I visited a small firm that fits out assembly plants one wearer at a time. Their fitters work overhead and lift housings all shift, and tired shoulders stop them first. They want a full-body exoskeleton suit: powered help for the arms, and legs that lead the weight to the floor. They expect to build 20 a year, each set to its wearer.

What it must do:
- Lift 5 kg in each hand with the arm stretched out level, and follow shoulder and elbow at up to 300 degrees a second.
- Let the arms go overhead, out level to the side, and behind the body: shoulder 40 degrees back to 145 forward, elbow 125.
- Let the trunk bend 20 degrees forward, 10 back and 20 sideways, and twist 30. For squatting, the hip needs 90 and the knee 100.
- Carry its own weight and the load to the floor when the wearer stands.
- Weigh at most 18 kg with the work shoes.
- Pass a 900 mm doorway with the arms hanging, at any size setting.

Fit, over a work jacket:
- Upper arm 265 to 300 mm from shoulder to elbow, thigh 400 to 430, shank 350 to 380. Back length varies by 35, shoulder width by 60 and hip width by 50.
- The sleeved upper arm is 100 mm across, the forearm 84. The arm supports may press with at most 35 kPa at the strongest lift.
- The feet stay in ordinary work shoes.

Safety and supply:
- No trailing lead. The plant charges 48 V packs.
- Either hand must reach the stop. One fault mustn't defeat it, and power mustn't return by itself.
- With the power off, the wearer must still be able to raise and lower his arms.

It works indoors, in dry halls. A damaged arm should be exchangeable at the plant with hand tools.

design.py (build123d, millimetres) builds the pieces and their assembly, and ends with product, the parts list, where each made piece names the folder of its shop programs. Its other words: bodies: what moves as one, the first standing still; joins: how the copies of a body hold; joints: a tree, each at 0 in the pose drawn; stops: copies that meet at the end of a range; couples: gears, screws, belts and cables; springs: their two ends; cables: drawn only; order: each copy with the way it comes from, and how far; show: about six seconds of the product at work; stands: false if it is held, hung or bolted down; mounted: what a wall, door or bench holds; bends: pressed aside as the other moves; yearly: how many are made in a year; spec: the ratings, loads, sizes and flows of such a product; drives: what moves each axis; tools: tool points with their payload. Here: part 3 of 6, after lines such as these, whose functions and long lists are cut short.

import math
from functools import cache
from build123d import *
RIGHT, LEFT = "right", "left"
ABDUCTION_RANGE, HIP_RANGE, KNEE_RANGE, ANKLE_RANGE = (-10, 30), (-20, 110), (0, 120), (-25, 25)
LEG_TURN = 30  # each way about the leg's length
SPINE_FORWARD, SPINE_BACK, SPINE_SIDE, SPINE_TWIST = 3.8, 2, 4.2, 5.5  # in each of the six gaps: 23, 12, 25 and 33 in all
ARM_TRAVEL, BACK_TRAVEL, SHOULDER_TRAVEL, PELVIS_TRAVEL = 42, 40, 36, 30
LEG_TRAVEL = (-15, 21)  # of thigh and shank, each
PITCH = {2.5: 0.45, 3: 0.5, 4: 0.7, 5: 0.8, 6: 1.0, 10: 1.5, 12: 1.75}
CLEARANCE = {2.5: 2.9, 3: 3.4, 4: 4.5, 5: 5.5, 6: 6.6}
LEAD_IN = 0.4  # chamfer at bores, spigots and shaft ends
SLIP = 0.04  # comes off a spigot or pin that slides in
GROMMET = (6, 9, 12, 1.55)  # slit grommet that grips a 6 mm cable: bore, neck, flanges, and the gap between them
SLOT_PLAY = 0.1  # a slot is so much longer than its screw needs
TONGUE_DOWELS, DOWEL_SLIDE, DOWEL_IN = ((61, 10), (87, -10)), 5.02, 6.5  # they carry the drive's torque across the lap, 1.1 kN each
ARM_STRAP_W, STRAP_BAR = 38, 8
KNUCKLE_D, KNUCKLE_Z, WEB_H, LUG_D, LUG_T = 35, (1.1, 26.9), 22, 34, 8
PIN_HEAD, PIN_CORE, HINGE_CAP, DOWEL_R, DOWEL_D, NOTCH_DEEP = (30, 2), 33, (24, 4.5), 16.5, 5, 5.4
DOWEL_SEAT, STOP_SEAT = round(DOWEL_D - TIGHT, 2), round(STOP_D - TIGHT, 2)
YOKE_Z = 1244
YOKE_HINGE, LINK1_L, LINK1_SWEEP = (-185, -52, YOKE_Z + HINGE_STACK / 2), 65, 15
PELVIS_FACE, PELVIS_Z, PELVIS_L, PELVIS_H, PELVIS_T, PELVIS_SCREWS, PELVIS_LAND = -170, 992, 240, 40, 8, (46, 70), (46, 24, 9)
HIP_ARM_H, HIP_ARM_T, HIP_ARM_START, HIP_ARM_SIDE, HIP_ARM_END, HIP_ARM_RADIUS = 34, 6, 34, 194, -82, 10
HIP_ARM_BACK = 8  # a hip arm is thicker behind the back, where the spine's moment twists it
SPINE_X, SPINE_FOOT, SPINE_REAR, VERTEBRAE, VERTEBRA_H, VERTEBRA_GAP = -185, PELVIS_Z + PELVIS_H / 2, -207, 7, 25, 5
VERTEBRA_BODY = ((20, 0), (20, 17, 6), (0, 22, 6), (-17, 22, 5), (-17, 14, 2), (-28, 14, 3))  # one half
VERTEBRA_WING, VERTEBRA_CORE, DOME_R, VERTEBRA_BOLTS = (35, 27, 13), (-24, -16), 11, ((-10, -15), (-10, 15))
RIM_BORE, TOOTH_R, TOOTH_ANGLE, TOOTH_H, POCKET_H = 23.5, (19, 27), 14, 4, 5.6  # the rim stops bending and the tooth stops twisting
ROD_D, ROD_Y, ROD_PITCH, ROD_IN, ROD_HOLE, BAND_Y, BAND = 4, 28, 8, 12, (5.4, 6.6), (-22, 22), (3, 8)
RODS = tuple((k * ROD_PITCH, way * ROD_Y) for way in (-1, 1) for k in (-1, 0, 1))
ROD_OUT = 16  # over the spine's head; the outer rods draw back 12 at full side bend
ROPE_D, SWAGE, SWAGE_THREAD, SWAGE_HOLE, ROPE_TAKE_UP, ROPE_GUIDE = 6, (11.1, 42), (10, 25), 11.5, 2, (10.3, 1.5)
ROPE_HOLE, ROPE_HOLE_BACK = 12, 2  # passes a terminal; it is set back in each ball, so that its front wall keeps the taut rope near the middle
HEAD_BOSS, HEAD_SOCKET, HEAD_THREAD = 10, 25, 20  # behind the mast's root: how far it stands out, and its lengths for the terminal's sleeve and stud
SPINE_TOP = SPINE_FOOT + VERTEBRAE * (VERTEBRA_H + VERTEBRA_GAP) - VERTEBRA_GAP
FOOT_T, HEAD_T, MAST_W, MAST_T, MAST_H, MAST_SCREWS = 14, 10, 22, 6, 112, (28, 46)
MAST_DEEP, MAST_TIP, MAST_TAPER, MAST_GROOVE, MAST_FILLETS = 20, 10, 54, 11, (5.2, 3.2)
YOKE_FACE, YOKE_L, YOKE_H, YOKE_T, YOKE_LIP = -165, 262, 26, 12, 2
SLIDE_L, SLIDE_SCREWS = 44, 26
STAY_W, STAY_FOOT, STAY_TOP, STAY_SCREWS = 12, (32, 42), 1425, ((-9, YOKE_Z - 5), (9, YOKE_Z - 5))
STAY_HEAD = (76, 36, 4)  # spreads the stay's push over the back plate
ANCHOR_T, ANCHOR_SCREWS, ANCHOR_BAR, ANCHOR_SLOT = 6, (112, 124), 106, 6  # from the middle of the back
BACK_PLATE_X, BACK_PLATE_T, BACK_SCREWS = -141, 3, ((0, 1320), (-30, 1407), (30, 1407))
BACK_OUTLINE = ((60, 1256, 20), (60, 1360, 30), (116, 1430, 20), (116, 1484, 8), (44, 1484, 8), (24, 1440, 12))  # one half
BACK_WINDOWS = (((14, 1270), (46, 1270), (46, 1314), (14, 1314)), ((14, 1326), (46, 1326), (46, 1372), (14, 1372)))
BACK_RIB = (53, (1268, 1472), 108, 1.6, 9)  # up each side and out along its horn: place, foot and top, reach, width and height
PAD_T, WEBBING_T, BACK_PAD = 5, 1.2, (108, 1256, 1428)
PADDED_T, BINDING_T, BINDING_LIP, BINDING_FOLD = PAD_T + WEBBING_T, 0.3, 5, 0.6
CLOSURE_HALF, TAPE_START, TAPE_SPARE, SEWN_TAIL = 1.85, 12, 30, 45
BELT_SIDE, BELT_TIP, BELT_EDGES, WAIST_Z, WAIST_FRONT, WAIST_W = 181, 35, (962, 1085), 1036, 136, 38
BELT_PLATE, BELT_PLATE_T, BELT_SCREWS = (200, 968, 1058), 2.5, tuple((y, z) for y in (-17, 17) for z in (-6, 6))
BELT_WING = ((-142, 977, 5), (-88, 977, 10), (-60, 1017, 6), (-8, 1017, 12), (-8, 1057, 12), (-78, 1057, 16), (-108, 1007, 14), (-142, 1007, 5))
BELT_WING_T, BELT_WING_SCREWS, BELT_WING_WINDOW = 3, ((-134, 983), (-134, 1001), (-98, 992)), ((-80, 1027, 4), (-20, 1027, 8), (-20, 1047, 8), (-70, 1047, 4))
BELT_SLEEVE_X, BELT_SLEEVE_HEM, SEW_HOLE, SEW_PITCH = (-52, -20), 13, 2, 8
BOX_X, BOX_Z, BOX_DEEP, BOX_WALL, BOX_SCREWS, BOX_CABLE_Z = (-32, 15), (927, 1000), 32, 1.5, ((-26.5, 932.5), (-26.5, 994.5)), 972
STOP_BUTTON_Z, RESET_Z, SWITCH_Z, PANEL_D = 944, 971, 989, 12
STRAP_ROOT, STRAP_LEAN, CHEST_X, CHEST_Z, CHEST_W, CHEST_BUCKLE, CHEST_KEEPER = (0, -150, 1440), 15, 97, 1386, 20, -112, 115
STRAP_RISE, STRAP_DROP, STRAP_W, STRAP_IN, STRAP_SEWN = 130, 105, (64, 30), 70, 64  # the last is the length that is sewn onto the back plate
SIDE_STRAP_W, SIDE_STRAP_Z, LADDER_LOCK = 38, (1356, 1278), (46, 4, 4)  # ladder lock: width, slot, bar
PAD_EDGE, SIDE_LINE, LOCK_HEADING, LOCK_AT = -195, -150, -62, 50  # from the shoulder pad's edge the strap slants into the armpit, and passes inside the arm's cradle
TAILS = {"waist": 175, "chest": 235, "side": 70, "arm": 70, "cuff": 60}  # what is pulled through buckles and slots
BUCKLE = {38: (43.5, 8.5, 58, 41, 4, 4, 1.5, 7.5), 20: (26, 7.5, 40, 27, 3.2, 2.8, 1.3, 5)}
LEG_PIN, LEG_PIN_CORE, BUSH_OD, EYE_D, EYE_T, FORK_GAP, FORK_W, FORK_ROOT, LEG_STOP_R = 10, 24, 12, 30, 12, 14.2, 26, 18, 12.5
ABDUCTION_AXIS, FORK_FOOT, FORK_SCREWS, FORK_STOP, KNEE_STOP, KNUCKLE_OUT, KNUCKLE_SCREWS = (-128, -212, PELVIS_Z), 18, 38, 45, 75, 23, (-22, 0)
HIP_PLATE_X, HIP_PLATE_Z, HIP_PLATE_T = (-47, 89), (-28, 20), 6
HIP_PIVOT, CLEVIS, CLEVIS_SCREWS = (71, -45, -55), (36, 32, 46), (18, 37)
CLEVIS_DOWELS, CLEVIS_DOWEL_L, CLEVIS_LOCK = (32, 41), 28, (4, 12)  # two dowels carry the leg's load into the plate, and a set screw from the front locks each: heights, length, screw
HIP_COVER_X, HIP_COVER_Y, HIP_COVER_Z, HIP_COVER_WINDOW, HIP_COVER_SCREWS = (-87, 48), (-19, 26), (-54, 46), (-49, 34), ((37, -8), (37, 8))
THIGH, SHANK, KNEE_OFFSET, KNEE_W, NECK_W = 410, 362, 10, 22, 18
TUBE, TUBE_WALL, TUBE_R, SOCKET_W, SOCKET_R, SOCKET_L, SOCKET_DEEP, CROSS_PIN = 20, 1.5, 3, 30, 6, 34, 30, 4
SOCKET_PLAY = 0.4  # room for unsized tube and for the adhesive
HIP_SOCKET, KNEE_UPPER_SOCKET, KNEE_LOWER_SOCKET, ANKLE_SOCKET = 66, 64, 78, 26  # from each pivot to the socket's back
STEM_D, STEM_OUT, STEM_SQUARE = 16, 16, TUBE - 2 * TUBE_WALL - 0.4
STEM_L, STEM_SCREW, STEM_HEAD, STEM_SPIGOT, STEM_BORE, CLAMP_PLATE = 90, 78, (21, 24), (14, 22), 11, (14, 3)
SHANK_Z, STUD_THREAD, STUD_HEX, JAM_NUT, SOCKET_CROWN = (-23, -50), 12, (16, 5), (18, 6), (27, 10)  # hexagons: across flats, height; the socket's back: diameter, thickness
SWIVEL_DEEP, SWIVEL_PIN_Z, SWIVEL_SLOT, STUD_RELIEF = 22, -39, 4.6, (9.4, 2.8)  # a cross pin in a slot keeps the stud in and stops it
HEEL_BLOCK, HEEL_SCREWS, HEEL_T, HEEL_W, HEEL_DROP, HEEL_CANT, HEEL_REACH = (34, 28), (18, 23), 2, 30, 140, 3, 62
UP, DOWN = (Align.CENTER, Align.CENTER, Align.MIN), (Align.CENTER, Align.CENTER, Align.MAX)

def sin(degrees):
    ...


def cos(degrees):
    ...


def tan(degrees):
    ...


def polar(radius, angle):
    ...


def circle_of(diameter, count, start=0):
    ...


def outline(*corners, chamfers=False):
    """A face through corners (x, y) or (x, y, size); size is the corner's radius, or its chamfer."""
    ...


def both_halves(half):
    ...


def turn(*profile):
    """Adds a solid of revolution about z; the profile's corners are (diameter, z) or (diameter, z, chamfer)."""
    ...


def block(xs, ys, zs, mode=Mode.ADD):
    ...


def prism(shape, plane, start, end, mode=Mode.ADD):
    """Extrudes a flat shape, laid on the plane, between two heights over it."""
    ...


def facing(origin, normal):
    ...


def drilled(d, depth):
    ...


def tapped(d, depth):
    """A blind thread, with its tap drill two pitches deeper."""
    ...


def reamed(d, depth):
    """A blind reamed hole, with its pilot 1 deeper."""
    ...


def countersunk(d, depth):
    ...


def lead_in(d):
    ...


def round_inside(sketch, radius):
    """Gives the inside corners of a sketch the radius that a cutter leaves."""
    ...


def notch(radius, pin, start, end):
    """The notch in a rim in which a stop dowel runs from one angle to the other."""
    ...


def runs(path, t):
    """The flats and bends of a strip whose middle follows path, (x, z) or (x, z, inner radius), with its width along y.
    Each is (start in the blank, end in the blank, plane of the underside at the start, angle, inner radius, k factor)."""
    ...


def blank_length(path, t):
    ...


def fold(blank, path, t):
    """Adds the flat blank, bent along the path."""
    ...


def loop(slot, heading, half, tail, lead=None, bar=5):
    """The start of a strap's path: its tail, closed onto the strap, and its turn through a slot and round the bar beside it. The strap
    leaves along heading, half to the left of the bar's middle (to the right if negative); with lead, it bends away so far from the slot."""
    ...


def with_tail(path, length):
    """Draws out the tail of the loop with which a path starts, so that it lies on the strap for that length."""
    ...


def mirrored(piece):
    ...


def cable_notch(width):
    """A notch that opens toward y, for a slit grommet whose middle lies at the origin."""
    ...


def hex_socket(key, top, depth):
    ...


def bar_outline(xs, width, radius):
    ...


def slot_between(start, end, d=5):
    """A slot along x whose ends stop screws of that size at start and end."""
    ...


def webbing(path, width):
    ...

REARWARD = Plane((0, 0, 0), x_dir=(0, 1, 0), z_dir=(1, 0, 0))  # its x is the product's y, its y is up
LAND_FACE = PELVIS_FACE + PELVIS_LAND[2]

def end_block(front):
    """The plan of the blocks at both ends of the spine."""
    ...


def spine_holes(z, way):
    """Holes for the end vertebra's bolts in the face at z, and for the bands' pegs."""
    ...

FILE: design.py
@cache
def make_hip_arm():
    """Its x runs outward and its z forward."""
    inner, front = HIP_ARM_SIDE - HIP_ARM_T, PELVIS_FACE + HIP_ARM_BACK
    plan = outline((HIP_ARM_START, PELVIS_FACE, 1), (HIP_ARM_SIDE, PELVIS_FACE, HIP_ARM_RADIUS + HIP_ARM_BACK), (HIP_ARM_SIDE, HIP_ARM_END, 1),
                   (inner, HIP_ARM_END, 1), (inner, front, HIP_ARM_RADIUS), (HIP_ARM_START, front, 1))
    with BuildPart() as arm:
        prism(plan, Plane.XZ, -HIP_ARM_H / 2, HIP_ARM_H / 2)
        with Locations([(x, 0, front) for x in PELVIS_SCREWS]):
            drilled(5, HIP_ARM_BACK)
        with Locations([facing((HIP_ARM_SIDE - HIP_ARM_T, 0, ABDUCTION_AXIS[0] + way * FORK_SCREWS / 2), (-1, 0, 0)) for way in (-1, 1)]):
            countersunk(5, HIP_ARM_T)
        with Locations([facing((HIP_ARM_SIDE, z, ABDUCTION_AXIS[0] + x), (1, 0, 0)) for x, z in HIP_COVER_SCREWS]):
            drilled(4, HIP_ARM_T)
        with Locations([facing((HIP_ARM_SIDE, PELVIS_Z - z, x), (1, 0, 0)) for x, z in BELT_WING_SCREWS]):
            drilled(4, HIP_ARM_T)
    return arm.part


def sector(radii, half):
    """A ring's sector about the vertebra's tail."""
    return outline(*both_halves([polar(r, 180 - half) for r in radii]))


def vertebra(top):
    reach, wide, high = VERTEBRA_WING
    with BuildPart() as piece:
        prism(outline(*both_halves(VERTEBRA_BODY)), Plane.XY, 0, VERTEBRA_H + (0 if top else VERTEBRA_GAP))
        if not top:
            for tilt in (Rot(0, SPINE_FORWARD, 0), Rot(0, -SPINE_BACK, 0), Rot(SPINE_SIDE, 0, 0), Rot(-SPINE_SIDE, 0, 0)):  # where the next one's underside lies at each stop
                with Locations(Pos(0, 0, VERTEBRA_H) * tilt * Pos(0, 0, VERTEBRA_GAP)):
                    Box(4 * reach, 4 * reach, VERTEBRA_H, align=UP, mode=Mode.SUBTRACT)
            with Locations((0, 0, VERTEBRA_H + VERTEBRA_GAP)):
                drilled(RIM_BORE, VERTEBRA_GAP)
            add(Pos(0, 0, VERTEBRA_H) * Solid.make_sphere(DOME_R, angle1=0))
            prism(sector(TOOTH_R, TOOTH_ANGLE), Plane.XY, VERTEBRA_H, VERTEBRA_H + VERTEBRA_GAP + TOOTH_H)
        prism(bar_outline((-reach, reach), wide, 6).rotate(Axis.Z, 90), Plane.XY, (VERTEBRA_H - high) / 2, (VERTEBRA_H + high) / 2)
        add(Pos(0, 0, -VERTEBRA_GAP) * Solid.make_sphere(DOME_R + 0.03, angle1=0), mode=Mode.SUBTRACT)
        prism(sector((TOOTH_R[0] - 2, TOOTH_R[1] + 5), TOOTH_ANGLE + SPINE_TWIST), Plane.XY, 0, POCKET_H, Mode.SUBTRACT)
        Cylinder(ROPE_HOLE / 2, VERTEBRA_H, align=UP, mode=Mode.SUBTRACT)
        if not top:
            with Locations((-ROPE_HOLE_BACK, 0)):
                Hole(ROPE_HOLE / 2)
        prism(Pos(0, VERTEBRA_H / 2 + 1.5) * bar_outline(VERTEBRA_CORE, 12, 3), Plane.XZ, -reach, reach, Mode.SUBTRACT)
        with Locations([facing((*p, VERTEBRA_H / 2), (0, 0, way)) for p in RODS for way in (-1, 1)]):  # hourglass holes let the rods slant
            Cone(ROD_HOLE[0] / 2, ROD_HOLE[1] / 2, high / 2, align=UP, mode=Mode.SUBTRACT)
        with Locations([(*p, VERTEBRA_H + VERTEBRA_GAP) for p in VERTEBRA_BOLTS], [facing((*p, -VERTEBRA_GAP), (0, 0, -1)) for p in VERTEBRA_BOLTS]):
            drilled(CLEARANCE[4], VERTEBRA_H)
            drilled(8, VERTEBRA_GAP + 4.5)
    return piece.part


@cache
def make_vertebra():
    return vertebra(top=False)


@cache
def make_top_vertebra():
    return vertebra(top=True)


@cache
def make_rope_terminal():
    (sleeve, long), (d, length) = SWAGE, SWAGE_THREAD
    with BuildPart() as terminal:
        turn((0, -length), (d, -length, 0.1 * d), (d, 0), (sleeve, 0), (sleeve, long, 0.8), (ROPE_D + 0.1, long), (ROPE_D + 0.1, 2), (0, 2))
        hex_socket(4, 4 - length, 4)  # a key holds it while its nut is turned
    return terminal.part


@cache
def make_spine_head():
    top, rear = SPINE_TOP + HEAD_T, YOKE_FACE - MAST_DEEP
    tip, groove, boss_rear, boss_top = top + MAST_H, MAST_GROOVE / 2, SPINE_X - HEAD_BOSS, SPINE_TOP + HEAD_SOCKET + HEAD_THREAD
    side = ((YOKE_FACE, top - 1), (YOKE_FACE, tip), (YOKE_FACE - MAST_TIP, tip), (rear, tip - MAST_TAPER), (rear, boss_top, MAST_FILLETS[0]), (boss_rear, boss_top, 2),
            (boss_rear, top, MAST_FILLETS[0]), (boss_rear - 8, top), (boss_rear - 8, top - 1))
    front = ((MAST_W, top - 1), (MAST_W, top), (MAST_W / 2, top, MAST_FILLETS[1]), (MAST_W / 2, tip, 2))
    with BuildPart() as head:
        prism(outline(*side), Plane.XZ, -MAST_W, MAST_W)
        prism(outline(*front, *[(-c[0], *c[1:]) for c in front[::-1]]), REARWARD, SPINE_REAR, YOKE_FACE, Mode.INTERSECT)
        prism(end_block(YOKE_FACE), Plane.XY, SPINE_TOP, top)
        prism(outline((-groove, boss_top, 5.2), (groove, boss_top, 5.2), (groove, tip), (-groove, tip)), REARWARD, boss_rear, YOKE_FACE - MAST_T, Mode.SUBTRACT)
        prism(slot_between(YOKE_Z + MAST_SCREWS[0], YOKE_Z + MAST_SCREWS[1] + BACK_TRAVEL).rotate(Axis.Z, 90), REARWARD, YOKE_FACE - MAST_T, YOKE_FACE, Mode.SUBTRACT)
        with Locations([facing((SPINE_X + x, y, SPINE_TOP), (0, 0, -1)) for x, y in RODS]):
            drilled(ROD_HOLE[0] + 0.4, HEAD_T)
            lead_in(ROD_HOLE[0] + 0.4)
        with Locations(facing((SPINE_X, 0, SPINE_TOP), (0, 0, -1))):
            drilled(SWAGE_HOLE, HEAD_SOCKET)
            drilled(SWAGE_THREAD[0], HEAD_SOCKET + SWAGE_THREAD[1])
            lead_in(SWAGE_HOLE)
        spine_holes(SPINE_TOP, -1)
    return head.part


@cache
def make_yoke():
    groove, mast, front = WEB_H + 0.2, MAST_W + 0.2, YOKE_FACE + YOKE_T
    lip_end = SHOULDER_TRAVEL + SLIDE_L / 2 - YOKE_HINGE[1]  # the lips end with the slide's travel, and leave room for the second hinge's cap
    with BuildPart() as yoke:
        prism(Pos(0, YOKE_Z) * bar_outline((-YOKE_L / 2, YOKE_L / 2), YOKE_H, 1.5), REARWARD, YOKE_FACE - YOKE_LIP, front)
        block((SPINE_REAR, YOKE_FACE), (-YOKE_L, YOKE_L), (YOKE_Z - groove / 2, YOKE_Z + groove / 2), Mode.SUBTRACT)
        block((SPINE_REAR, YOKE_FACE), (-mast / 2, mast / 2), (SPINE_TOP, YOKE_Z + YOKE_H), Mode.SUBTRACT)
        for way in (-1, 1):
            ends = sorted((way * (YOKE_HINGE[1] + SLIDE_SCREWS / 2), way * (YOKE_HINGE[1] - SLIDE_SCREWS / 2 - SHOULDER_TRAVEL)))
            prism(Pos(0, YOKE_Z) * slot_between(*ends), REARWARD, YOKE_FACE, front, Mode.SUBTRACT)
            block((SPINE_REAR, YOKE_FACE), (way * lip_end, way * YOKE_L), (SPINE_TOP, YOKE_Z + YOKE_H), Mode.SUBTRACT)
        with Locations([facing((front, *p), (1, 0, 0)) for p in (*STAY_SCREWS, *[(way * y, YOKE_Z) for y in ANCHOR_SCREWS for way in (-1, 1)])]):
            drilled(5, YOKE_T)
    return yoke.part


STAY_FRONT = BACK_PLATE_X - BACK_PLATE_T


@cache
def make_back_stay():
    """Carries both drives' reaction, 80 N m at most, from the yoke up to where the back plate bears on the wearer."""
    lap, low, heel = YOKE_FACE + YOKE_T, YOKE_Z - YOKE_H / 2, YOKE_Z + YOKE_H / 2 + 6

    def cross_bar(width, end, root):
        neck = root + math.copysign(6, root - end)
        half = ((width / 2, end, 2), (width / 2, root, 2), (STAY_W / 2, root, 5.2), (STAY_W / 2, neck))
        return outline(*half, *[(-c[0], *c[1:]) for c in half[::-1]])

    with BuildPart() as stay:
        prism(outline((STAY_FRONT, low), (STAY_FRONT, STAY_TOP), (lap, STAY_TOP, 3), (YOKE_FACE, YOKE_Z + MAST_SCREWS[1] + 12, 30), (YOKE_FACE, heel), (lap, heel, 5.5), (lap, low)),
              Plane.XZ, -STAY_W / 2, STAY_W / 2)
        prism(cross_bar(STAY_FOOT[0], low, low + STAY_FOOT[1]), REARWARD, lap, STAY_FRONT)
        prism(cross_bar(STAY_HEAD[0], STAY_TOP, STAY_TOP - STAY_HEAD[1]), REARWARD, STAY_FRONT - STAY_HEAD[2], STAY_FRONT)
        with Locations([facing((STAY_FRONT, *p), (1, 0, 0)) for p in STAY_SCREWS]):
            countersunk(5, STAY_FRONT - lap)
        with Locations([facing((YOKE_FACE, 0, YOKE_Z + h), (-1, 0, 0)) for h in MAST_SCREWS]):
            tapped(5, 11.5)
        with Locations([facing((STAY_FRONT, *p), (1, 0, 0)) for p in BACK_SCREWS]):
            tapped(4, 6.5)
    return stay.part


@cache
def make_spine_rod():
    length = ROD_IN + SPINE_TOP - SPINE_FOOT + HEAD_T + ROD_OUT
    with BuildPart() as rod:
        turn((0, 0), (ROD_D, 0, 0.3), (ROD_D, length, 0.3), (0, length))
    return rod.part


PEG_Z = (SPINE_FOOT - HEAD_T / 2, SPINE_TOP + HEAD_T / 2)


@cache
def make_spine_band():
    with BuildSketch() as ring:
        with Locations(((PEG_Z[1] - PEG_Z[0]) / 2, 0)):
            SlotCenterToCenter(PEG_Z[1] - PEG_Z[0], 6 + 2 * BAND[0])
            SlotCenterToCenter(PEG_Z[1] - PEG_Z[0], 6, mode=Mode.SUBTRACT)
    with BuildPart() as band:
        prism(ring.sketch, Plane.XY, 0, BAND[1])
    return band.part


# ================================================================ harness
@cache
def make_back_plate():
    rear, (rib, ends, reach, wide, high) = BACK_PLATE_X - BACK_PLATE_T, BACK_RIB
    with BuildPart() as plate:
        prism(outline(*BACK_OUTLINE, *[(-y, z, r) for y, z, r in BACK_OUTLINE[::-1]]), REARWARD, rear, BACK_PLATE_X)
        for way in (-1, 1):
            for window in BACK_WINDOWS:
                prism(outline(*[(way * y, z, 4) for y, z in window]), REARWARD, rear, BACK_PLATE_X, Mode.SUBTRACT)
            block((rear - high, rear), (way * (rib - wide / 2), way * (rib + wide / 2)), ends)
            block((rear - high, rear), (way * rib, way * reach), (ends[1] - wide, ends[1]))
        with Locations([facing((BACK_PLATE_X, *p), (1, 0, 0)) for p in BACK_SCREWS]):
            countersunk(4, BACK_PLATE_T)
        seam = (Pos(STRAP_ROOT) * Rot(-STRAP_LEAN, 0, 0) * Pos(0, STRAP_IN, 14)).position
        with Locations([facing((BACK_PLATE_X, way * seam.Y + i * SEW_PITCH, seam.Z + k * 1.5 * SEW_PITCH), (1, 0, 0)) for way in (-1, 1) for i in range(-2, 3) for k in (-1, 0, 1)]):
            drilled(SEW_HOLE, BACK_PLATE_T)  # the shoulder pads are stitched on through these
    return plate.part


def strap_anchor_blank():
    """Its x runs outward from the middle of the back, and its y up from the yoke's middle; it serves the other side when turned over."""
    (near, far), middle, slot = ANCHOR_SCREWS, SIDE_STRAP_Z[1] - YOKE_Z, SIDE_STRAP_W + 3
    inner, outer, top, foot = ANCHOR_BAR - ANCHOR_SLOT - STRAP_BAR, ANCHOR_BAR + STRAP_BAR, middle + slot / 2 + STRAP_BAR, YOKE_H / 2 - 1
    with BuildSketch() as blank:
        add(outline((near - 6, -foot, 3), (far + 7, -foot, 3), (far + 7, foot, 3), (outer, foot, 2), (outer, top, 5), (inner, top, 5), (inner, 6, 5), (near - 6, 6, 1)))
        with Locations((ANCHOR_BAR - ANCHOR_SLOT / 2, middle)):
            RectangleRounded(ANCHOR_SLOT, slot, 1.4, mode=Mode.SUBTRACT)
    return blank.sketch


@cache
def make_strap_anchor():
    with BuildPart() as anchor:
        prism(strap_anchor_blank(), Plane.XY, 0, ANCHOR_T)
        with Locations([(x, 0) for x in ANCHOR_SCREWS]):
            Hole(CLEARANCE[5] / 2)
    return anchor.part


def back_pad_blank():
    wide, low, top = BACK_PAD
    return outline((-wide / 2, 0, 20), (wide / 2, 0, 20), (wide / 2, top - low, 20), (-wide / 2, top - low, 20))


@cache
def make_back_pad():
    with BuildPart() as pad:
        prism(back_pad_blank(), Plane.XY, 0, PAD_T)
    return pad.part


FACING, PADDING, PADDED = (0, WEBBING_T), (WEBBING_T, PAD_T), (0, PADDED_T)  # layers of a padded strap: depth under its outer face, thickness


def layer_path(outside, depth, t):
    """The path of a layer of a padded strap, from the corners and radii of the strap's outer face."""
    points = [Vector(*corner[:2]) for corner in outside]
    ahead = [(b - a).normalized() for a, b in zip(points, points[1:])]
    inward = [way.rotate(Axis.Z, math.copysign(90, ahead[0].cross(ahead[1]).Z)) for way in (ahead[0], *ahead, ahead[-1])]
    moved = [p + (a + b) * (depth + t / 2) / (1 + a.dot(b)) for p, a, b in zip(points, inward, inward[1:])]
    return tuple((p.X, p.Y, *[radius - depth - t for radius in corner[2:]]) for p, corner in zip(moved, outside))


def layer_blank(corners, outside, depth, t):
    """A layer's blank from the corners of the facing's; it is shorter in every bend."""
    stretches = list(zip(runs(layer_path(outside, *FACING), WEBBING_T), runs(layer_path(outside, depth, t), t)))
    abreast = lambda s: sum((own[1] - own[0]) * min(1, max(0, (s - outer[0]) / (outer[1] - outer[0]))) for outer, own in stretches)
    return outline(*[(abreast(s), *rest) for s, *rest in corners])


def binding(corners, outside, start=0):
    """The tape round a padded strap, where that is further along than start."""
    stretches, rim = runs(layer_path(outside, *PADDED), PADDED_T), layer_blank(corners, outside, *PADDED).outer_wire()

    def laid(flat, off):
        begin, end, plane, angle, radius, _ = next((run for run in stretches if flat.X <= run[1]), stretches[-1])
        if not angle:
            return plane.from_local_coords(flat + off - Vector(begin, 0))
        centre = Vector(0, flat.Y, radius + PADDED_T if angle > 0 else -radius)
        return plane.from_local_coords(centre + (off - Vector(0, 0, centre.Z)).rotate(Axis.Y, -angle * (flat.X - begin) / (end - begin)))

    count = round(rim.length / 5)
    stations = [(rim @ (k / count), (rim % (k / count)).rotate(Axis.Z, 90)) for k in range(count)]
    first = min(range(count), key=lambda k: stations[k][0].X)
    stations = [station for station in stations[first:] + stations[:first] if station[0].X > start - 1]
    half = ((-BINDING_FOLD, 0), (BINDING_LIP, 0), (BINDING_LIP, -BINDING_T), (-BINDING_FOLD - BINDING_T, -BINDING_T))
    section = (*half, *[(inset, PADDED_T - z) for inset, z in half[::-1]])
    rails = [Edge.make_spline([laid(p, inward * inset + Vector(0, 0, z)) for p, inward in stations], parameters=list(range(len(stations)))) for inset, z in section]
    ends = [Face(Wire.make_polygon([rail @ end for rail in rails])) for end in (0, 1)]
    with BuildPart() as tape:
        add(Solid(Shell([*ends, *[Face.make_surface_from_curves(a, b) for a, b in zip(rails, rails[1:] + rails[:1])]])))
    return tape.part


CHEST_FACE = CHEST_X + PAD_T / 2
OVER_SHOULDER = ((BACK_PLATE_X, -10), (BACK_PLATE_X, STRAP_RISE, 90), (21, STRAP_RISE, 85), (CHEST_FACE, 36, 95), (CHEST_FACE, -STRAP_DROP))


def shoulder_strap_corners():
    """It leaves the back plate near the spine, and narrows toward the armpit."""
    end, (wide, narrow) = blank_length(layer_path(OVER_SHOULDER, *FACING), WEBBING_T), STRAP_W
    return ((0, STRAP_IN - wide / 2 + 4, 10), (0, STRAP_IN + wide / 2 - 4, 10), (60, STRAP_IN + wide / 2 - 4, 80), (233, wide / 2, 200), (end - 110, wide / 2, 200),
            (end, narrow / 2, 10), (end, -narrow / 2, 10), (end - 110, -wide / 2 + 8, 200), (218, -wide / 2, 200), (50, STRAP_IN - wide / 2 + 4, 80))


def shoulder_strap_blank(layer):
    return layer_blank(shoulder_strap_corners(), OVER_SHOULDER, *layer)


@cache
def make_right_shoulder_facing():
    with BuildPart() as cloth:
        fold(shoulder_strap_blank(FACING), layer_path(OVER_SHOULDER, *FACING), WEBBING_T)
    return cloth.part


@cache
def make_left_shoulder_facing():
    return mirrored(make_right_shoulder_facing())


@cache
def make_right_shoulder_pad():
    with BuildPart() as pad:
        fold(shoulder_strap_blank(PADDING), layer_path(OVER_SHOULDER, *PADDING), PAD_T)
    return pad.part


@cache
def make_left_shoulder_pad():
    return mirrored(make_right_shoulder_pad())


@cache
def make_right_shoulder_binding():
    return binding(shoulder_strap_corners(), OVER_SHOULDER, STRAP_SEWN)


@cache
def make_left_shoulder_binding():
    return mirrored(make_right_shoulder_binding())


# Belts lie level: their x runs to the wearer's left, their y up and their z forward.
ON_CHEST = CHEST_X + (PAD_T + WEBBING_T) / 2
LOCK_HALF, LOCK_WAY, LOCK_FACE = 1.9, Vector(*polar(1, LOCK_HEADING)), Vector(*polar(1, LOCK_HEADING - 90))  # from its bars' middle to the strap's; along and across it
LOCK_SLOTS = [tuple(Vector(PAD_EDGE, ON_CHEST) + LOCK_WAY * along + LOCK_FACE * LOCK_HALF)[:2] for along in (LOCK_AT - LADDER_LOCK[1] - LADDER_LOCK[2], LOCK_AT)]
LOCK_STRAP_PATH = (*loop(LOCK_SLOTS[0], LOCK_HEADING + 180, -LOCK_HALF, 34, bar=LADDER_LOCK[2]), (PAD_EDGE, ON_CHEST, 1.5), (-158, ON_CHEST))
ANCHOR_LOOP = loop((1.5 - ANCHOR_BAR, YOKE_FACE + YOKE_T + ANCHOR_T / 2), 180, -(ANCHOR_T + WEBBING_T + 0.1) / 2, 22, 26, STRAP_BAR)
ROUND_THE_RIBS = (*ANCHOR_LOOP, (SIDE_LINE, -120, 30), (SIDE_LINE, ON_CHEST + (SIDE_LINE - PAD_EDGE) * tan(LOCK_HEADING), 40),
                  *loop(LOCK_SLOTS[1], LOCK_HEADING, LOCK_HALF, 14, bar=LADDER_LOCK[2] - 2)[::-1])
SIDE_STRAP_PATH = with_tail(with_tail(ROUND_THE_RIBS, SEWN_TAIL + 10)[::-1], TAILS["side"])


def side_strap_blank():
    """Level through its ladder lock and round its anchor; it falls between them."""
    end, drop, half = blank_length(SIDE_STRAP_PATH, WEBBING_T), SIDE_STRAP_Z[1] - SIDE_STRAP_Z[0], SIDE_STRAP_W / 2
    middle = ((0, 0, 8), (2 * TAILS["side"] + 10, 0, 40), (end - 2 * SEWN_TAIL - 30, drop, 40), (end, drop, 3))
    return outline(*[(s, y - half, r) for s, y, r in middle], *[(s, y + half, r) for s, y, r in middle[::-1]])


@cache
def make_lock_strap():
    return webbing(LOCK_STRAP_PATH, SIDE_STRAP_W)


def nose_bar(x, size, wide, under):
    """The bar of a ladder lock or a buckle's plug that pinches the strap's tail, on two cheeks that leave the frame at x."""
    for way in (-1, 1):
        prism(outline((x - 1, -1.25), (x + 10, -1.25), (x + 10, under + 2), (x + 3, under + 2), (x - 1, 1.25)), Plane.XZ, way * (size / 2 + 0.5), way * wide / 2)
    block((x + 6, x + 10), (-wide / 2, wide / 2), (under, under + 2))


@cache
def make_ladder_lock():
    wide, slot, bar = LADDER_LOCK
    with BuildPart() as lock:  # its x runs from the slot of the strap that is pulled, along that strap
        prism(bar_outline((-2 * bar - 1.5 * slot, bar + slot / 2), wide, 1), Plane.XY, -1.25, 1.25)
        nose_bar(bar + slot / 2, SIDE_STRAP_W, wide, 1.3)
        for x in (0, -bar - slot):
            block((x - slot / 2, x + slot / 2), (-SIDE_STRAP_W / 2 - 0.5, SIDE_STRAP_W / 2 + 0.5), (-2, 2), Mode.SUBTRACT)
    return lock.part


@cache
def make_right_side_strap():
    with BuildPart() as strap:
        fold(side_strap_blank(), SIDE_STRAP_PATH, WEBBING_T)
    return strap.part


@cache
def make_left_side_strap():
    return mirrored(make_right_side_strap())


BELT_BACK, BELT_FACE = LAND_FACE + BELT_PLATE_T, BELT_SIDE + PAD_T / 2
ROUND_HIPS = ((-BELT_FACE, BELT_TIP), (-BELT_FACE, BELT_BACK, 75), (BELT_FACE, BELT_BACK, 75), (BELT_FACE, BELT_TIP))


def belt_corners():
    end, (low, top) = blank_length(layer_path(ROUND_HIPS, *FACING), WEBBING_T), [z - WAIST_Z for z in BELT_EDGES]
    half = ((0, -WAIST_W / 2 - 2, 10), (45, -WAIST_W / 2 - 8, 40), (115, low, 40))
    upper = ((0, WAIST_W / 2 + 2, 10), (45, top, 50))
    return (*half, *[(end - s, y, r) for s, y, r in half[::-1]], *[(end - s, y, r) for s, y, r in upper], *upper[::-1])


def belt_blank(layer):
    middle = blank_length(layer_path(ROUND_HIPS, *layer), layer[1]) / 2
    with BuildSketch() as blank:
        add(layer_blank(belt_corners(), ROUND_HIPS, *layer))
        with Locations([(middle + y, PELVIS_Z + h - WAIST_Z) for y, h in BELT_SCREWS]):
            Circle(4.6, mode=Mode.SUBTRACT)  # the screws pass through, and hold the plate
    return blank.sketch


@cache
def make_belt_facing():
    with BuildPart() as cloth:
        fold(belt_blank(FACING), layer_path(ROUND_HIPS, *FACING), WEBBING_T)
    return cloth.part


@cache
def make_belt_pad():
    with BuildPart() as pad:
        fold(belt_blank(PADDING), layer_path(ROUND_HIPS, *PADDING), PAD_T)
    return pad.part


@cache
def make_belt_binding():
    return binding(belt_corners(), ROUND_HIPS)


@cache
def make_belt_plate():
    (wide, low, top), front = BELT_PLATE, LAND_FACE + BELT_PLATE_T
    with BuildPart() as plate:
        prism(Pos(0, (low + top) / 2) * bar_outline((-wide / 2, wide / 2), top - low, 8), REARWARD, LAND_FACE, front)
        for way in (-1, 1):
            prism(outline(*[(way * y, z, 5) for y, z in ((38, low + 14), (wide / 2 - 12, low + 14), (wide / 2 - 12, top - 28))]), REARWARD, LAND_FACE, front, Mode.SUBTRACT)
            prism(outline(*[(way * y, z, 5) for y, z in ((8, top - 14), (wide / 2 - 22, top - 14), (30, PELVIS_Z + 16), (8, PELVIS_Z + 20))]), REARWARD, LAND_FACE, front, Mode.SUBTRACT)
        with Locations([facing((front, y, PELVIS_Z + h), (1, 0, 0)) for y, h in BELT_SCREWS]):
            countersunk(4, BELT_PLATE_T)
        with Locations([facing((front, k * SEW_PITCH, z), (1, 0, 0)) for k in range(-11, 12) for z in (low + 6, top - 6)]):
            drilled(SEW_HOLE, BELT_PLATE_T)
    return plate.part


WING_INNER = HIP_ARM_SIDE - HIP_ARM_T - BELT_WING_T


def belt_wing_blank(side):
    """Its y is up. It also closes the box that it carries, and is the same on both sides but for its countersinks."""
    (rear, front), (low, top) = BOX_X, BOX_Z
    lid = ((rear - 14, BELT_WING[0][1], 8), (rear, BELT_WING[0][1] - 14, 8), (rear, low, 4), (front, low, 4), (front, top, 4), (BELT_WING[2][0] - 12, top, 1))
    with BuildSketch() as blank:
        add(outline(BELT_WING[0], *lid, *BELT_WING[2:]))
        add(outline(*BELT_WING_WINDOW), mode=Mode.SUBTRACT)
    return blank.sketch


@cache
def make_belt_wing(side):
    with BuildPart() as wing:
        prism(belt_wing_blank(side), Plane.XY, 0, BELT_WING_T)
        with Locations([facing((*p, BELT_WING_T * (side == LEFT)), (0, 0, 1 if side == LEFT else -1)) for p in BELT_WING_SCREWS + BOX_SCREWS]):
            countersunk(4, BELT_WING_T)
    return wing.part


def sleeve_path():
    """Up behind the belt wing's blade, over it, and down onto its own hem; its second size is outward."""
    low, top, on_pad, over = BELT_WING[3][1] - 1.8, BELT_WING[4][1] + 1.8, BELT_SIDE + (PAD_T + WEBBING_T) / 2, WING_INNER + BELT_WING_T + WEBBING_T / 2
    hem, closed = low - BELT_SLEEVE_HEM, on_pad + WEBBING_T + 0.1
    return (hem, on_pad), (top, on_pad, WEBBING_T), (top, over, WEBBING_T), (low, over, WEBBING_T), (low - 2.5, closed, WEBBING_T), (hem, closed)


@cache
def make_belt_sleeve():
    return webbing(sleeve_path(), BELT_SLEEVE_X[1] - BELT_SLEEVE_X[0])


def button_box(*holes):
    """Its y is up, and it lies open toward z. Each hole is its height and its diameter."""
    plan = lambda inset: Pos(0, sum(BOX_Z) / 2) * bar_outline((BOX_X[0] + inset, BOX_X[1] - inset), BOX_Z[1] - BOX_Z[0] - 2 * inset, 4 - inset)
    with BuildPart() as box:
        prism(plan(0), Plane.XY, -BOX_DEEP, 0)
        chamfer(box.faces().sort_by(Axis.Z)[0].edges(), 0.8)
        prism(plan(BOX_WALL), Plane.XY, BOX_WALL - BOX_DEEP, 0, Mode.SUBTRACT)
        with Locations(BOX_SCREWS):
            Cylinder(4.6, BOX_DEEP - 1, align=DOWN)
            drilled(5, 9)
        for z, d in holes:
            with Locations(facing((BOX_X[1], z, -BOX_DEEP / 2), (1, 0, 0))):
                drilled(d + 0.2, BOX_WALL)
        prism(Pos(BOX_CABLE_Z, -GROMMET[2] / 2 - 0.1) * cable_notch(GROMMET[1]), Plane.YZ, BOX_X[0], BOX_X[0] + BOX_WALL, Mode.SUBTRACT)
    return box.part


@cache
def make_switch_box():
    return button_box((STOP_BUTTON_Z, 16), (RESET_Z, PANEL_D), (SWITCH_Z, PANEL_D))


@cache
def make_stop_box():
    return mirrored(button_box((STOP_BUTTON_Z, 16)))


def buckle_slot(size, plug):
    """From a buckle's joint to the middle of the strap's turn, and from the buckle's middle to the strap's."""
    _, high, length, socket, slot, bar = BUCKLE[size][:6]
    return (length - socket if plug else socket) - bar - slot / 2, 0.27 * high + WEBBING_T / 2


ON_BELT = BELT_SIDE + (PAD_T + WEBBING_T) / 2
WAIST_CORNERS = ((-ON_BELT, BELT_SLEEVE_X[1] + 1), (-ON_BELT, 70, 50), (-105, WAIST_FRONT, 60))


def to_buckle(corners, size, x, z, tail=0):
    """A strap's path from its buckle back to its pad. It is sewn round the socket's bar, or has a tail and is pulled through the plug."""
    slot, half = buckle_slot(size, tail > 0)
    path = (*loop((x - slot, z + half), 180, half, 13 if tail else size + 6, bar=BUCKLE[size][5] - 1), *corners[::-1])
    return with_tail(path, tail) if tail else path


WAIST_PATHS = {plug: to_buckle(WAIST_CORNERS, WAIST_W, 0, WAIST_FRONT, plug * TAILS["waist"]) for plug in (False, True)}
CHEST_PATHS = {plug: to_buckle(((-184, ON_CHEST),), CHEST_W, -CHEST_BUCKLE if plug else CHEST_BUCKLE, ON_CHEST, plug * TAILS["chest"]) for plug in (False, True)}


@cache
def make_waist_strap():
    return webbing(WAIST_PATHS[False], WAIST_W)


@cache
def make_waist_pull_strap():
    return webbing(WAIST_PATHS[True], WAIST_W)


@cache
def make_short_chest_strap():
    return webbing(CHEST_PATHS[False], CHEST_W)


@cache
def make_long_chest_strap():
    return webbing(CHEST_PATHS[True], CHEST_W)


@cache
def make_buckle_socket(size):
    wide, high, _, length, slot, bar, wall, mouth = BUCKLE[size]
    deep = length - 1.6 * bar - slot
    with BuildSketch() as plan:
        add(bar_outline((-length, 0), wide, 0.1 * wide))
        with Locations([(-mouth - 0.45 * (deep - mouth), way * 0.62 * wide) for way in (-1, 1)]):
            Ellipse(0.42 * (deep - mouth), 0.27 * wide, mode=Mode.SUBTRACT)  # bays where fingers reach the prongs
    with BuildPart() as socket:
        prism(plan.sketch, Plane.XY, -high / 2, high / 2)
        prism(outline(*both_halves(((0, high / 2), (2 - deep, high / 2), (-deep - 2, 0.27 * high), (-length, 0.27 * high)))), Plane.XZ, -wide, wide, Mode.INTERSECT)
        block((2 - deep, 0), (-0.42 * wide, 0.42 * wide), (wall - high / 2, high / 2 - wall), Mode.SUBTRACT)
        block((-mouth - 0.8 * (deep - mouth), -mouth), (-wide, wide), (wall - high / 2, high / 2 - wall), Mode.SUBTRACT)
        block((bar - length, bar + slot - length), (-size / 2 - 0.5, size / 2 + 0.5), (-high, high), Mode.SUBTRACT)
    return socket.part


@cache
def make_buckle_plug(size):
    wide, high, length, socket, slot, bar, wall, mouth = BUCKLE[size]
    tip, base, arm, thick = socket - 1.6 * bar - slot - 3, length - socket, 0.42 * wide - 0.2, 0.09 * wide
    with BuildPart() as plug:
        prism(outline(*both_halves(((0.1, high / 2), (0.1 * base, high / 2), (0.3 * base, 0.27 * high), (base, 0.27 * high)))), Plane.XZ, -wide / 2, wide / 2)
        for way in (-1, 1):  # prongs, each with a shoulder behind the socket's mouth
            prong = ((1, arm - thick), (1, arm), (-mouth - 0.2, arm), (-mouth - 0.2, wide / 2), (-(mouth + tip) / 2, 0.47 * wide), (-tip, 0.24 * wide), (-tip, 0.17 * wide), (-(mouth + tip) / 2, arm - thick))
            prism(outline(*[(x, way * y) for x, y in prong]), Plane.XY, wall + 0.2 - high / 2, high / 2 - wall - 0.2)
        block((-0.8 * tip, 1), (-0.06 * wide, 0.06 * wide), (wall + 0.2 - high / 2, high / 2 - wall - 0.2))
        nose_bar(base, size, wide, 1.1 if size == CHEST_W else 0)
        block((base - bar - slot, base - bar), (-size / 2 - 0.5, size / 2 + 0.5), (-high, high), Mode.SUBTRACT)
    return plug.part


@cache
def make_keeper(size):
    both = 2 * WEBBING_T + 0.1
    with BuildPart() as keeper:  # the loop that holds a strap's tail
        prism(Pos(0, (both - WEBBING_T) / 2) * bar_outline((-size / 2 - 3, size / 2 + 3), both + 3, 2), Plane.YZ, -size / 8, size / 8)
        block((-size, size), (-size / 2, size / 2), (-WEBBING_T / 2, both - WEBBING_T / 2), Mode.SUBTRACT)
    return keeper.part


# ================================================================ legs
SIDEWAYS = Plane.XZ  # a leg's pieces are drawn as seen from the right


def pivot_holes(plane, stop=None):
    """The hole for a leg hinge's pin in a fork, and the one for its stop dowel."""
    with Locations(plane):
        Cylinder(LEG_PIN / 2, 60, mode=Mode.SUBTRACT)
        with Locations(polar(LEG_STOP_R, stop)):
            Cylinder(DOWEL_SEAT / 2, 60, mode=Mode.SUBTRACT)


def eye_holes(plane, start, end):
    """The bore for an eye's bushes, and the notch in which the stop dowel runs."""
    with Locations(plane):
        Cylinder(BUSH_OD / 2, 60, mode=Mode.SUBTRACT)
    with Locations(plane.offset(EYE_T / 2), plane.reverse().offset(EYE_T / 2)):
        lead_in(BUSH_OD)
    prism(notch(LEG_STOP_R, DOWEL_D, start, end), plane, -EYE_T / 2, EYE_T / 2, Mode.SUBTRACT)

def fork_slot(way, width):
    """The gap between a fork's cheeks; its root lies above the pin if way is 1."""
    prism(outline((-FORK_GAP / 2, -way * EYE_D), (-FORK_GAP / 2, way * FORK_ROOT, 4.2), (FORK_GAP / 2, way * FORK_ROOT, 4.2), (FORK_GAP / 2, -way * EYE_D)), Plane.YZ, -width, width, Mode.SUBTRACT)


def head_and_neck(xs, end):
    """A hinge's round head with the neck that leaves it along z."""
    way = math.copysign(1, end)
    front = [(xs[1], 0)] if xs[1] < EYE_D / 2 else [polar(EYE_D / 2, -way * 20), (xs[1], way * 14, 10)]
    with BuildSketch() as sketch:
        Circle(EYE_D / 2)
        add(outline((xs[0], 0), *front, (xs[1], end), (xs[0], end)))
        round_inside(sketch, 5.5)
    return sketch.sketch


def tube_room(play):
    half = (TUBE + play) / 2
    return bar_outline((-half, half), 2 * half, TUBE_R + play / 2)


def socket_block(mouth):
    """The square socket in which a strut is bonded, under that plane."""
    prism(bar_outline((-SOCKET_W / 2, SOCKET_W / 2), SOCKET_W, SOCKET_R), mouth, -SOCKET_L, 0)
    prism(tube_room(SOCKET_PLAY), mouth, -SOCKET_DEEP, 0, Mode.SUBTRACT)
    add(Solid.extrude_taper(mouth * tube_room(SOCKET_PLAY + 2 * LEAD_IN), mouth.z_dir * -LEAD_IN, 45), mode=Mode.SUBTRACT)


def pinned_socket(back):
    """A socket whose back lies at that height."""
    way = math.copysign(1, back)
    mouth = Plane((0, 0, back + way * SOCKET_L), x_dir=(1, 0, 0), z_dir=(0, 0, way))
    socket_block(mouth)
    with Locations(facing((SOCKET_W / 2, 0, back + way * (SOCKET_L - SOCKET_DEEP / 2)), (1, 0, 0))):
        drilled(CROSS_PIN, SOCKET_W)


@cache
def make_strut_socket():
    """Bonded on a strut's end, it keeps the tube from spreading round the knee's stem. Its back lies at z = 0."""
    with BuildPart() as socket:
        socket_block(Plane.XY.offset(SOCKET_L))
        with BuildPart(mode=Mode.INTERSECT):
            turn((0, 0), (SOCKET_W + 1, 0), (SOCKET_W + 13, 6), (SOCKET_W + 13, SOCKET_L), (0, SOCKET_L))
        prism(bar_outline((-STEM_SQUARE / 2 - 0.6, STEM_SQUARE / 2 + 0.6), STEM_SQUARE + 1.2, 3.2), Plane.XY, 0, SOCKET_L, Mode.SUBTRACT)
    return socket.part


STEM_FLATS = (TUBE_WALL - TUBE / 2, TUBE_WALL - TUBE / 2 + STEM_SQUARE), (-STEM_SQUARE / 2, STEM_SQUARE / 2)


@cache
def make_knee_stem():
    spigot, long, (head, high) = STEM_SPIGOT[0] - SLIP, STEM_SPIGOT[1], STEM_HEAD
    slope = (head - STEM_D) / 2
    with BuildPart() as stem:
        turn((STEM_BORE, -long), (spigot, -long, LEAD_IN), (spigot, 0), (STEM_D, 0), (STEM_D, STEM_L - high - slope), (head, STEM_L - high), (head, STEM_L, slope),
             (0, STEM_L), (0, STEM_SCREW - 8), (STEM_BORE, STEM_SCREW - 8))
        block(*STEM_FLATS, (-long, STEM_L), Mode.INTERSECT)
        with Locations(facing((-STEM_D / 2, 0, -long / 2), (-1, 0, 0))):
            drilled(CROSS_PIN, STEM_D)
        with Locations(facing((STEM_FLATS[0][0], 0, STEM_SCREW), (-1, 0, 0))):
            drilled(6, STEM_SQUARE)
    return stem.part


def clamp_plate_blank():
    with BuildSketch() as blank:
        Circle(CLAMP_PLATE[0] / 2)
        Circle(CLEARANCE[6] / 2, mode=Mode.SUBTRACT)
    return blank.sketch


@cache
def make_clamp_plate():
    with BuildPart() as plate:
        prism(clamp_plate_blank(), Plane.XY, 0, CLAMP_PLATE[1])
    return plate.part


def stem_seat(end, deep):
    """The bore for a stem in the end of a knee's neck, and the hole for its pin."""
    way = math.copysign(1, end)
    with Locations(facing((KNEE_OFFSET, 0, end), (0, 0, way))):
        reamed(STEM_SPIGOT[0], deep)
    with Locations(facing((KNEE_X[1], 0, end - way * STEM_SPIGOT[1] / 2), (1, 0, 0))):
        drilled(CROSS_PIN, KNEE_W)


@cache
def make_leg_pin():
    with BuildPart() as pin:
        turn((0, 0.2 - FORK_W / 2), (LEG_PIN - SLIP, 0.2 - FORK_W / 2, 0.5), (LEG_PIN - SLIP, FORK_W / 2), (16, FORK_W / 2), (16, FORK_W / 2 + 2, 0.6), (0, FORK_W / 2 + 2))
        with Locations(facing((0, 0, 0.2 - FORK_W / 2), (0, 0, -1))):
            drilled(5, 9)
            drilled(5 - PITCH[5], LEG_PIN_CORE)
    return pin.part


@cache
def make_hip_fork():
    with BuildPart() as fork:
        prism(outline((-EYE_D / 2, -EYE_D / 2, EYE_D / 2), (FORK_FOOT, -EYE_D / 2), (FORK_FOOT, EYE_D / 2), (-EYE_D / 2, EYE_D / 2, EYE_D / 2)), Plane.YZ, -FORK_W / 2, FORK_W / 2)
        block((-FORK_SCREWS / 2 - 5, FORK_SCREWS / 2 + 5), (FORK_FOOT - 7, FORK_FOOT), (-EYE_D / 2, EYE_D / 2))
        block((-FORK_GAP / 2, FORK_GAP / 2), (-EYE_D, EYE_D / 2 + 0.5), (-EYE_D, EYE_D), Mode.SUBTRACT)
        pivot_holes(Plane.YZ, FORK_STOP)
        with Locations([facing((way * FORK_SCREWS / 2, FORK_FOOT, 0), (0, 1, 0)) for way in (-1, 1)]):
            drilled(5, 7)
    return fork.part


@cache
def make_right_hip_knuckle():
    with BuildSketch() as side:
        Circle(EYE_D / 2)
        add(outline((0, -11), (0, 11), (-KNUCKLE_OUT, 11), (-KNUCKLE_OUT, -11)))
        round_inside(side, 5.5)
    with BuildPart() as knuckle:
        prism(side.sketch, Plane.YZ, -EYE_T / 2, EYE_T / 2)
        block((KNUCKLE_SCREWS[0] - 7, 0), (-KNUCKLE_OUT, -EYE_D / 2 - 0.5), (-11, 11))
        eye_holes(Plane.YZ, *[FORK_STOP + q for q in ABDUCTION_RANGE])
        with Locations([facing((x, -KNUCKLE_OUT, 0), (0, -1, 0)) for x in KNUCKLE_SCREWS]):
            tapped(5, 7.5)
    return knuckle.part


@cache
def make_left_hip_knuckle():
    return mirrored(make_right_hip_knuckle())


@cache
def make_right_hip_plate():
    (rear, front), (low, top), outer = HIP_PLATE_X, HIP_PLATE_Z, -KNUCKLE_OUT - HIP_PLATE_T
    with BuildPart() as plate:
        prism(outline((rear, low, 23), (front, low, 6), (front, top, 23), (rear, top, 23)), SIDEWAYS, KNUCKLE_OUT, -outer)
        prism(outline((10, low + 6, 5.5), (HIP_PIVOT[0] - 20, low + 6, 5.5), (HIP_PIVOT[0] - 20, top - 6, 5.5), (10, top - 6, 5.5)), SIDEWAYS, KNUCKLE_OUT, KNUCKLE_OUT + 3, Mode.SUBTRACT)
        with Locations([facing((x, outer, 0), (0, -1, 0)) for x in KNUCKLE_SCREWS]):
            countersunk(5, HIP_PLATE_T)
        with Locations([facing((HIP_PIVOT[0] + way * CLEVIS_SCREWS[0] / 2, -KNUCKLE_OUT, HIP_PIVOT[2] + CLEVIS_SCREWS[1]), (0, 1, 0)) for way in (-1, 1)]):
            countersunk(5, HIP_PLATE_T)
        with Locations([facing((HIP_PIVOT[0], outer, HIP_PIVOT[2] + z), (0, -1, 0)) for z in CLEVIS_DOWELS]):
            drilled(DOWEL_SEAT, HIP_PLATE_T)
    return plate.part


@cache
def make_left_hip_plate():
    return mirrored(make_right_hip_plate())


@cache
def make_hip_clevis():
    long, wide, high = CLEVIS
    with BuildSketch() as side:
        Circle(EYE_D / 2)
        add(outline((0, 0), polar(EYE_D / 2, -8), (long / 2, FORK_ROOT), (long / 2, high, 3), (-long / 2, high, 3), (-long / 2, FORK_ROOT), polar(EYE_D / 2, 188)))
    with BuildPart() as clevis:
        prism(side.sketch, SIDEWAYS, -wide / 2, wide / 2)
        prism(outline((-FORK_GAP / 2, -EYE_D), (-FORK_GAP / 2, FORK_ROOT + 6, 4.2), (FORK_GAP / 2, FORK_ROOT + 6, 4.2), (FORK_GAP / 2, -EYE_D)), Plane.YZ, -long, long, Mode.SUBTRACT)
        pivot_holes(SIDEWAYS, 90)
        with Locations([facing((0, way * wide / 2, 0), (0, way, 0)) for way in (-1, 1)]):
            drilled(18, (wide - FORK_W) / 2)
        with Locations([facing((way * CLEVIS_SCREWS[0] / 2, wide / 2, CLEVIS_SCREWS[1]), (0, 1, 0)) for way in (-1, 1)]):
            tapped(5, 10)
        with Locations([facing((0, wide / 2, z), (0, 1, 0)) for z in CLEVIS_DOWELS]):
            reamed(DOWEL_SLIDE, CLEVIS_DOWEL_L - HIP_PLATE_T + 1)
        with Locations([facing((long / 2, 0, z), (1, 0, 0)) for z in CLEVIS_DOWELS]):
            drilled(CLEVIS_LOCK[0], long)  # right through, so that it serves both sides
    return clevis.part


@cache
def make_hip_eye():
    top, end = SHANK_Z
    with BuildPart() as eye:
        prism(head_and_neck((-NECK_W / 2, NECK_W / 2), top), SIDEWAYS, -EYE_T / 2, EYE_T / 2)
        turn((0, end), (NECK_W, end), (NECK_W, top), (0, top))
        with Locations(facing((0, 0, end), (0, 0, -1))):
            reamed(BUSH_OD, SWIVEL_DEEP)
            lead_in(BUSH_OD)
        for way in (-1, 1):  # each end of the slot lies along the pin that it stops
            flank = Plane((0, 0, SWIVEL_PIN_Z), polar(1, way * (LEG_TURN + 90)), polar(1, way * LEG_TURN))
            prism(bar_outline((-BUSH_OD / 2 + 0.5, (CROSS_PIN + SLOT_PLAY) / 2), SWIVEL_SLOT, 2.1), flank, 0, NECK_W, Mode.SUBTRACT)
        prism(bar_outline((-CROSS_PIN, CROSS_PIN), SWIVEL_SLOT, 2.1), Plane.YZ.shift_origin((0, 0, SWIVEL_PIN_Z)), 0, NECK_W, Mode.SUBTRACT)
        eye_holes(SIDEWAYS, *[90 - q for q in HIP_RANGE[::-1]])
    return eye.part


STUD_COLLAR = (SHANK_Z[1] - 1, SHANK_Z[1] - 1 - STUD_HEX[1])
STUD_ENDS = (SHANK_Z[1] + SWIVEL_DEEP - 0.5, -HIP_SOCKET - SOCKET_CROWN[1] - 1)


def hexagon(across_flats):
    return circle_of(across_flats / cos(30), 6)


def turned_stud():
    (top, end), (upper, lower), (core, long), journal = STUD_ENDS, STUD_COLLAR, STUD_RELIEF, LEG_PIN - SLIP
    with BuildPart() as stud:
        turn((0, end), (STUD_THREAD, end, 1.2), (STUD_THREAD, lower - long), (core, lower - long), (core, lower), (NECK_W, lower, 0.5), (NECK_W, upper, 0.5),
             (journal, upper), (journal, top, 0.5), (0, top))
    return stud.part


@cache
def make_hip_stud():
    with BuildPart() as stud:
        add(turned_stud())
        prism(outline(*hexagon(STUD_HEX[0])), Plane.XY, *STUD_ENDS, Mode.INTERSECT)
        with Locations(facing((LEG_PIN / 2, 0, SWIVEL_PIN_Z), (1, 0, 0))):
            drilled(CROSS_PIN, LEG_PIN)
    return stud.part


@cache
def make_jam_nut():
    flats, high = JAM_NUT
    with BuildPart() as nut:
        turn((STUD_THREAD, 0), (flats / cos(30) + 0.1, 0, 1.2), (flats / cos(30) + 0.1, high, 1.2), (STUD_THREAD, high))
        prism(outline(*hexagon(flats)), Plane.XY, 0, high, Mode.INTERSECT)
    return nut.part


HIP_SOCKET_BACK = HIP_SOCKET + SOCKET_CROWN[1] - SOCKET_L + SOCKET_DEEP


@cache
def make_hip_socket():
    crown, back, slope = SOCKET_CROWN[0], -HIP_SOCKET, 6
    with BuildPart() as socket:
        pinned_socket(-HIP_SOCKET_BACK)
        prism(bar_outline((-SOCKET_W / 2, SOCKET_W / 2), SOCKET_W, SOCKET_R), Plane.XY, -HIP_SOCKET_BACK, back)
        with BuildPart(mode=Mode.INTERSECT):
            turn((0, back), (crown, back), (crown + 2 * slope, back - slope), (crown + 2 * slope, 2 * back), (0, 2 * back))
        with Locations((0, 0, back)):
            drilled(STUD_THREAD, SOCKET_CROWN[1])
    return socket.part


KNEE_X = (KNEE_OFFSET - KNEE_W / 2, KNEE_OFFSET + KNEE_W / 2)
KNEE_ENDS = (KNEE_UPPER_SOCKET - STEM_OUT, STEM_OUT - KNEE_LOWER_SOCKET)


@cache
def make_knee_fork():
    with BuildPart() as fork:
        prism(head_and_neck(KNEE_X, KNEE_ENDS[0]), SIDEWAYS, -FORK_W / 2, FORK_W / 2)
        stem_seat(KNEE_ENDS[0], STEM_SPIGOT[1] + 2)
        fork_slot(1, SOCKET_W)
        pivot_holes(SIDEWAYS, KNEE_STOP)
    return fork.part


@cache
def make_knee_eye():
    with BuildPart() as eye:
        prism(head_and_neck(KNEE_X, KNEE_ENDS[1]), SIDEWAYS, -EYE_T / 2, EYE_T / 2)
        block(KNEE_X, (-FORK_W / 2, FORK_W / 2), (KNEE_ENDS[1], -23))
        stem_seat(KNEE_ENDS[1], STEM_SPIGOT[1] + 12)
        eye_holes(SIDEWAYS, *[KNEE_STOP + q for q in KNEE_RANGE])
    return eye.part


@cache
def make_ankle_eye():
    with BuildPart() as eye:
        prism(head_and_neck((-NECK_W / 2, NECK_W / 2), ANKLE_SOCKET), SIDEWAYS, -EYE_T / 2, EYE_T / 2)
        pinned_socket(ANKLE_SOCKET)
        eye_holes(SIDEWAYS, *[q - 90 for q in ANKLE_RANGE])
    return eye.part


@cache
def make_heel_fork():
    long, low = HEEL_BLOCK
    with BuildPart() as fork:
        prism(outline((-long / 2, -low, 2), (long / 2, -low, 2), (long / 2, EYE_D / 2, 9), (-long / 2, EYE_D / 2, 9)), SIDEWAYS, -FORK_W / 2, FORK_W / 2)
        fork_slot(-1, long)
        pivot_holes(SIDEWAYS, -90)
        with Locations([facing((way * HEEL_SCREWS[0] / 2, FORK_W / 2, -HEEL_SCREWS[1]), (0, 1, 0)) for way in (-1, 1)]):
            tapped(5, 10)
    return fork.part


HEEL_SIDE = (FORK_W + HEEL_T) / 2
HEEL_PATH = ((HEEL_SIDE, -12), (HEEL_SIDE, HEEL_T / 2 - HEEL_DROP, 8), (HEEL_SIDE + HEEL_REACH * cos(HEEL_CANT), HEEL_T / 2 - HEEL_DROP - HEEL_REACH * sin(HEEL_CANT)))


def heel_plate_blank():
    end, top = blank_length(HEEL_PATH, HEEL_T), -HEEL_PATH[0][1]
    with BuildSketch() as blank:
        add(outline(*both_halves(((0, HEEL_W / 2, 4), (end - HEEL_REACH + 16, HEEL_W / 2, 6), (end - HEEL_REACH + 30, HEEL_W / 2 + 6, 10), (end, HEEL_W / 2 + 6, 15)))))
        with Locations([(HEEL_SCREWS[1] - top, way * HEEL_SCREWS[0] / 2) for way in (-1, 1)]):
            Circle(CLEARANCE[5] / 2, mode=Mode.SUBTRACT)
        with Locations((48, 0)):
            SlotOverall(22, 10, mode=Mode.SUBTRACT)
        with Locations((92, 0), (end - 27, 0)):
            SlotOverall(36, 12, mode=Mode.SUBTRACT)  # let the foot roll
    return blank.sketch


@cache
def make_heel_plate():
    """Its x runs inward, under the heel."""
    with BuildPart() as plate:
        fold(heel_plate_blank(), HEEL_PATH, HEEL_T)
    return plate.part


SOCKET_FLOOR = SOCKET_L - SOCKET_DEEP
STRUT_SLOT = [STEM_SCREW - STEM_OUT - SOCKET_FLOOR - q for q in LEG_TRAVEL[::-1]]  # where the clamp screw stops
THIGH_TUBE, SHANK_TUBE = THIGH - HIP_SOCKET_BACK - KNEE_UPPER_SOCKET - 2 * SOCKET_FLOOR, SHANK - KNEE_LOWER_SOCKET - ANKLE_SOCKET - 2 * SOCKET_FLOOR


def strut(length):
    """Its end at the knee lies at z = 0."""
    with BuildPart() as tube:
        prism(bar_outline((-TUBE / 2, TUBE / 2), TUBE, TUBE_R), Plane.XY, 0, length)
        prism(bar_outline((TUBE_WALL - TUBE / 2, TUBE / 2 - TUBE_WALL), TUBE - 2 * TUBE_WALL, TUBE_R - TUBE_WALL), Plane.XY, 0, length, Mode.SUBTRACT)
        prism(slot_between(*STRUT_SLOT, 6).rotate(Axis.Z, 90), Plane.YZ, -TUBE, 0, Mode.SUBTRACT)
        with Locations(facing((TUBE / 2, 0, length - SOCKET_DEEP / 2), (1, 0, 0))):
            drilled(CROSS_PIN, TUBE)
    return tube.part


@cache
def make_thigh_strut():
    return strut(THIGH_TUBE)


@cache
def make_shank_strut():
    return strut(SHANK_TUBE)
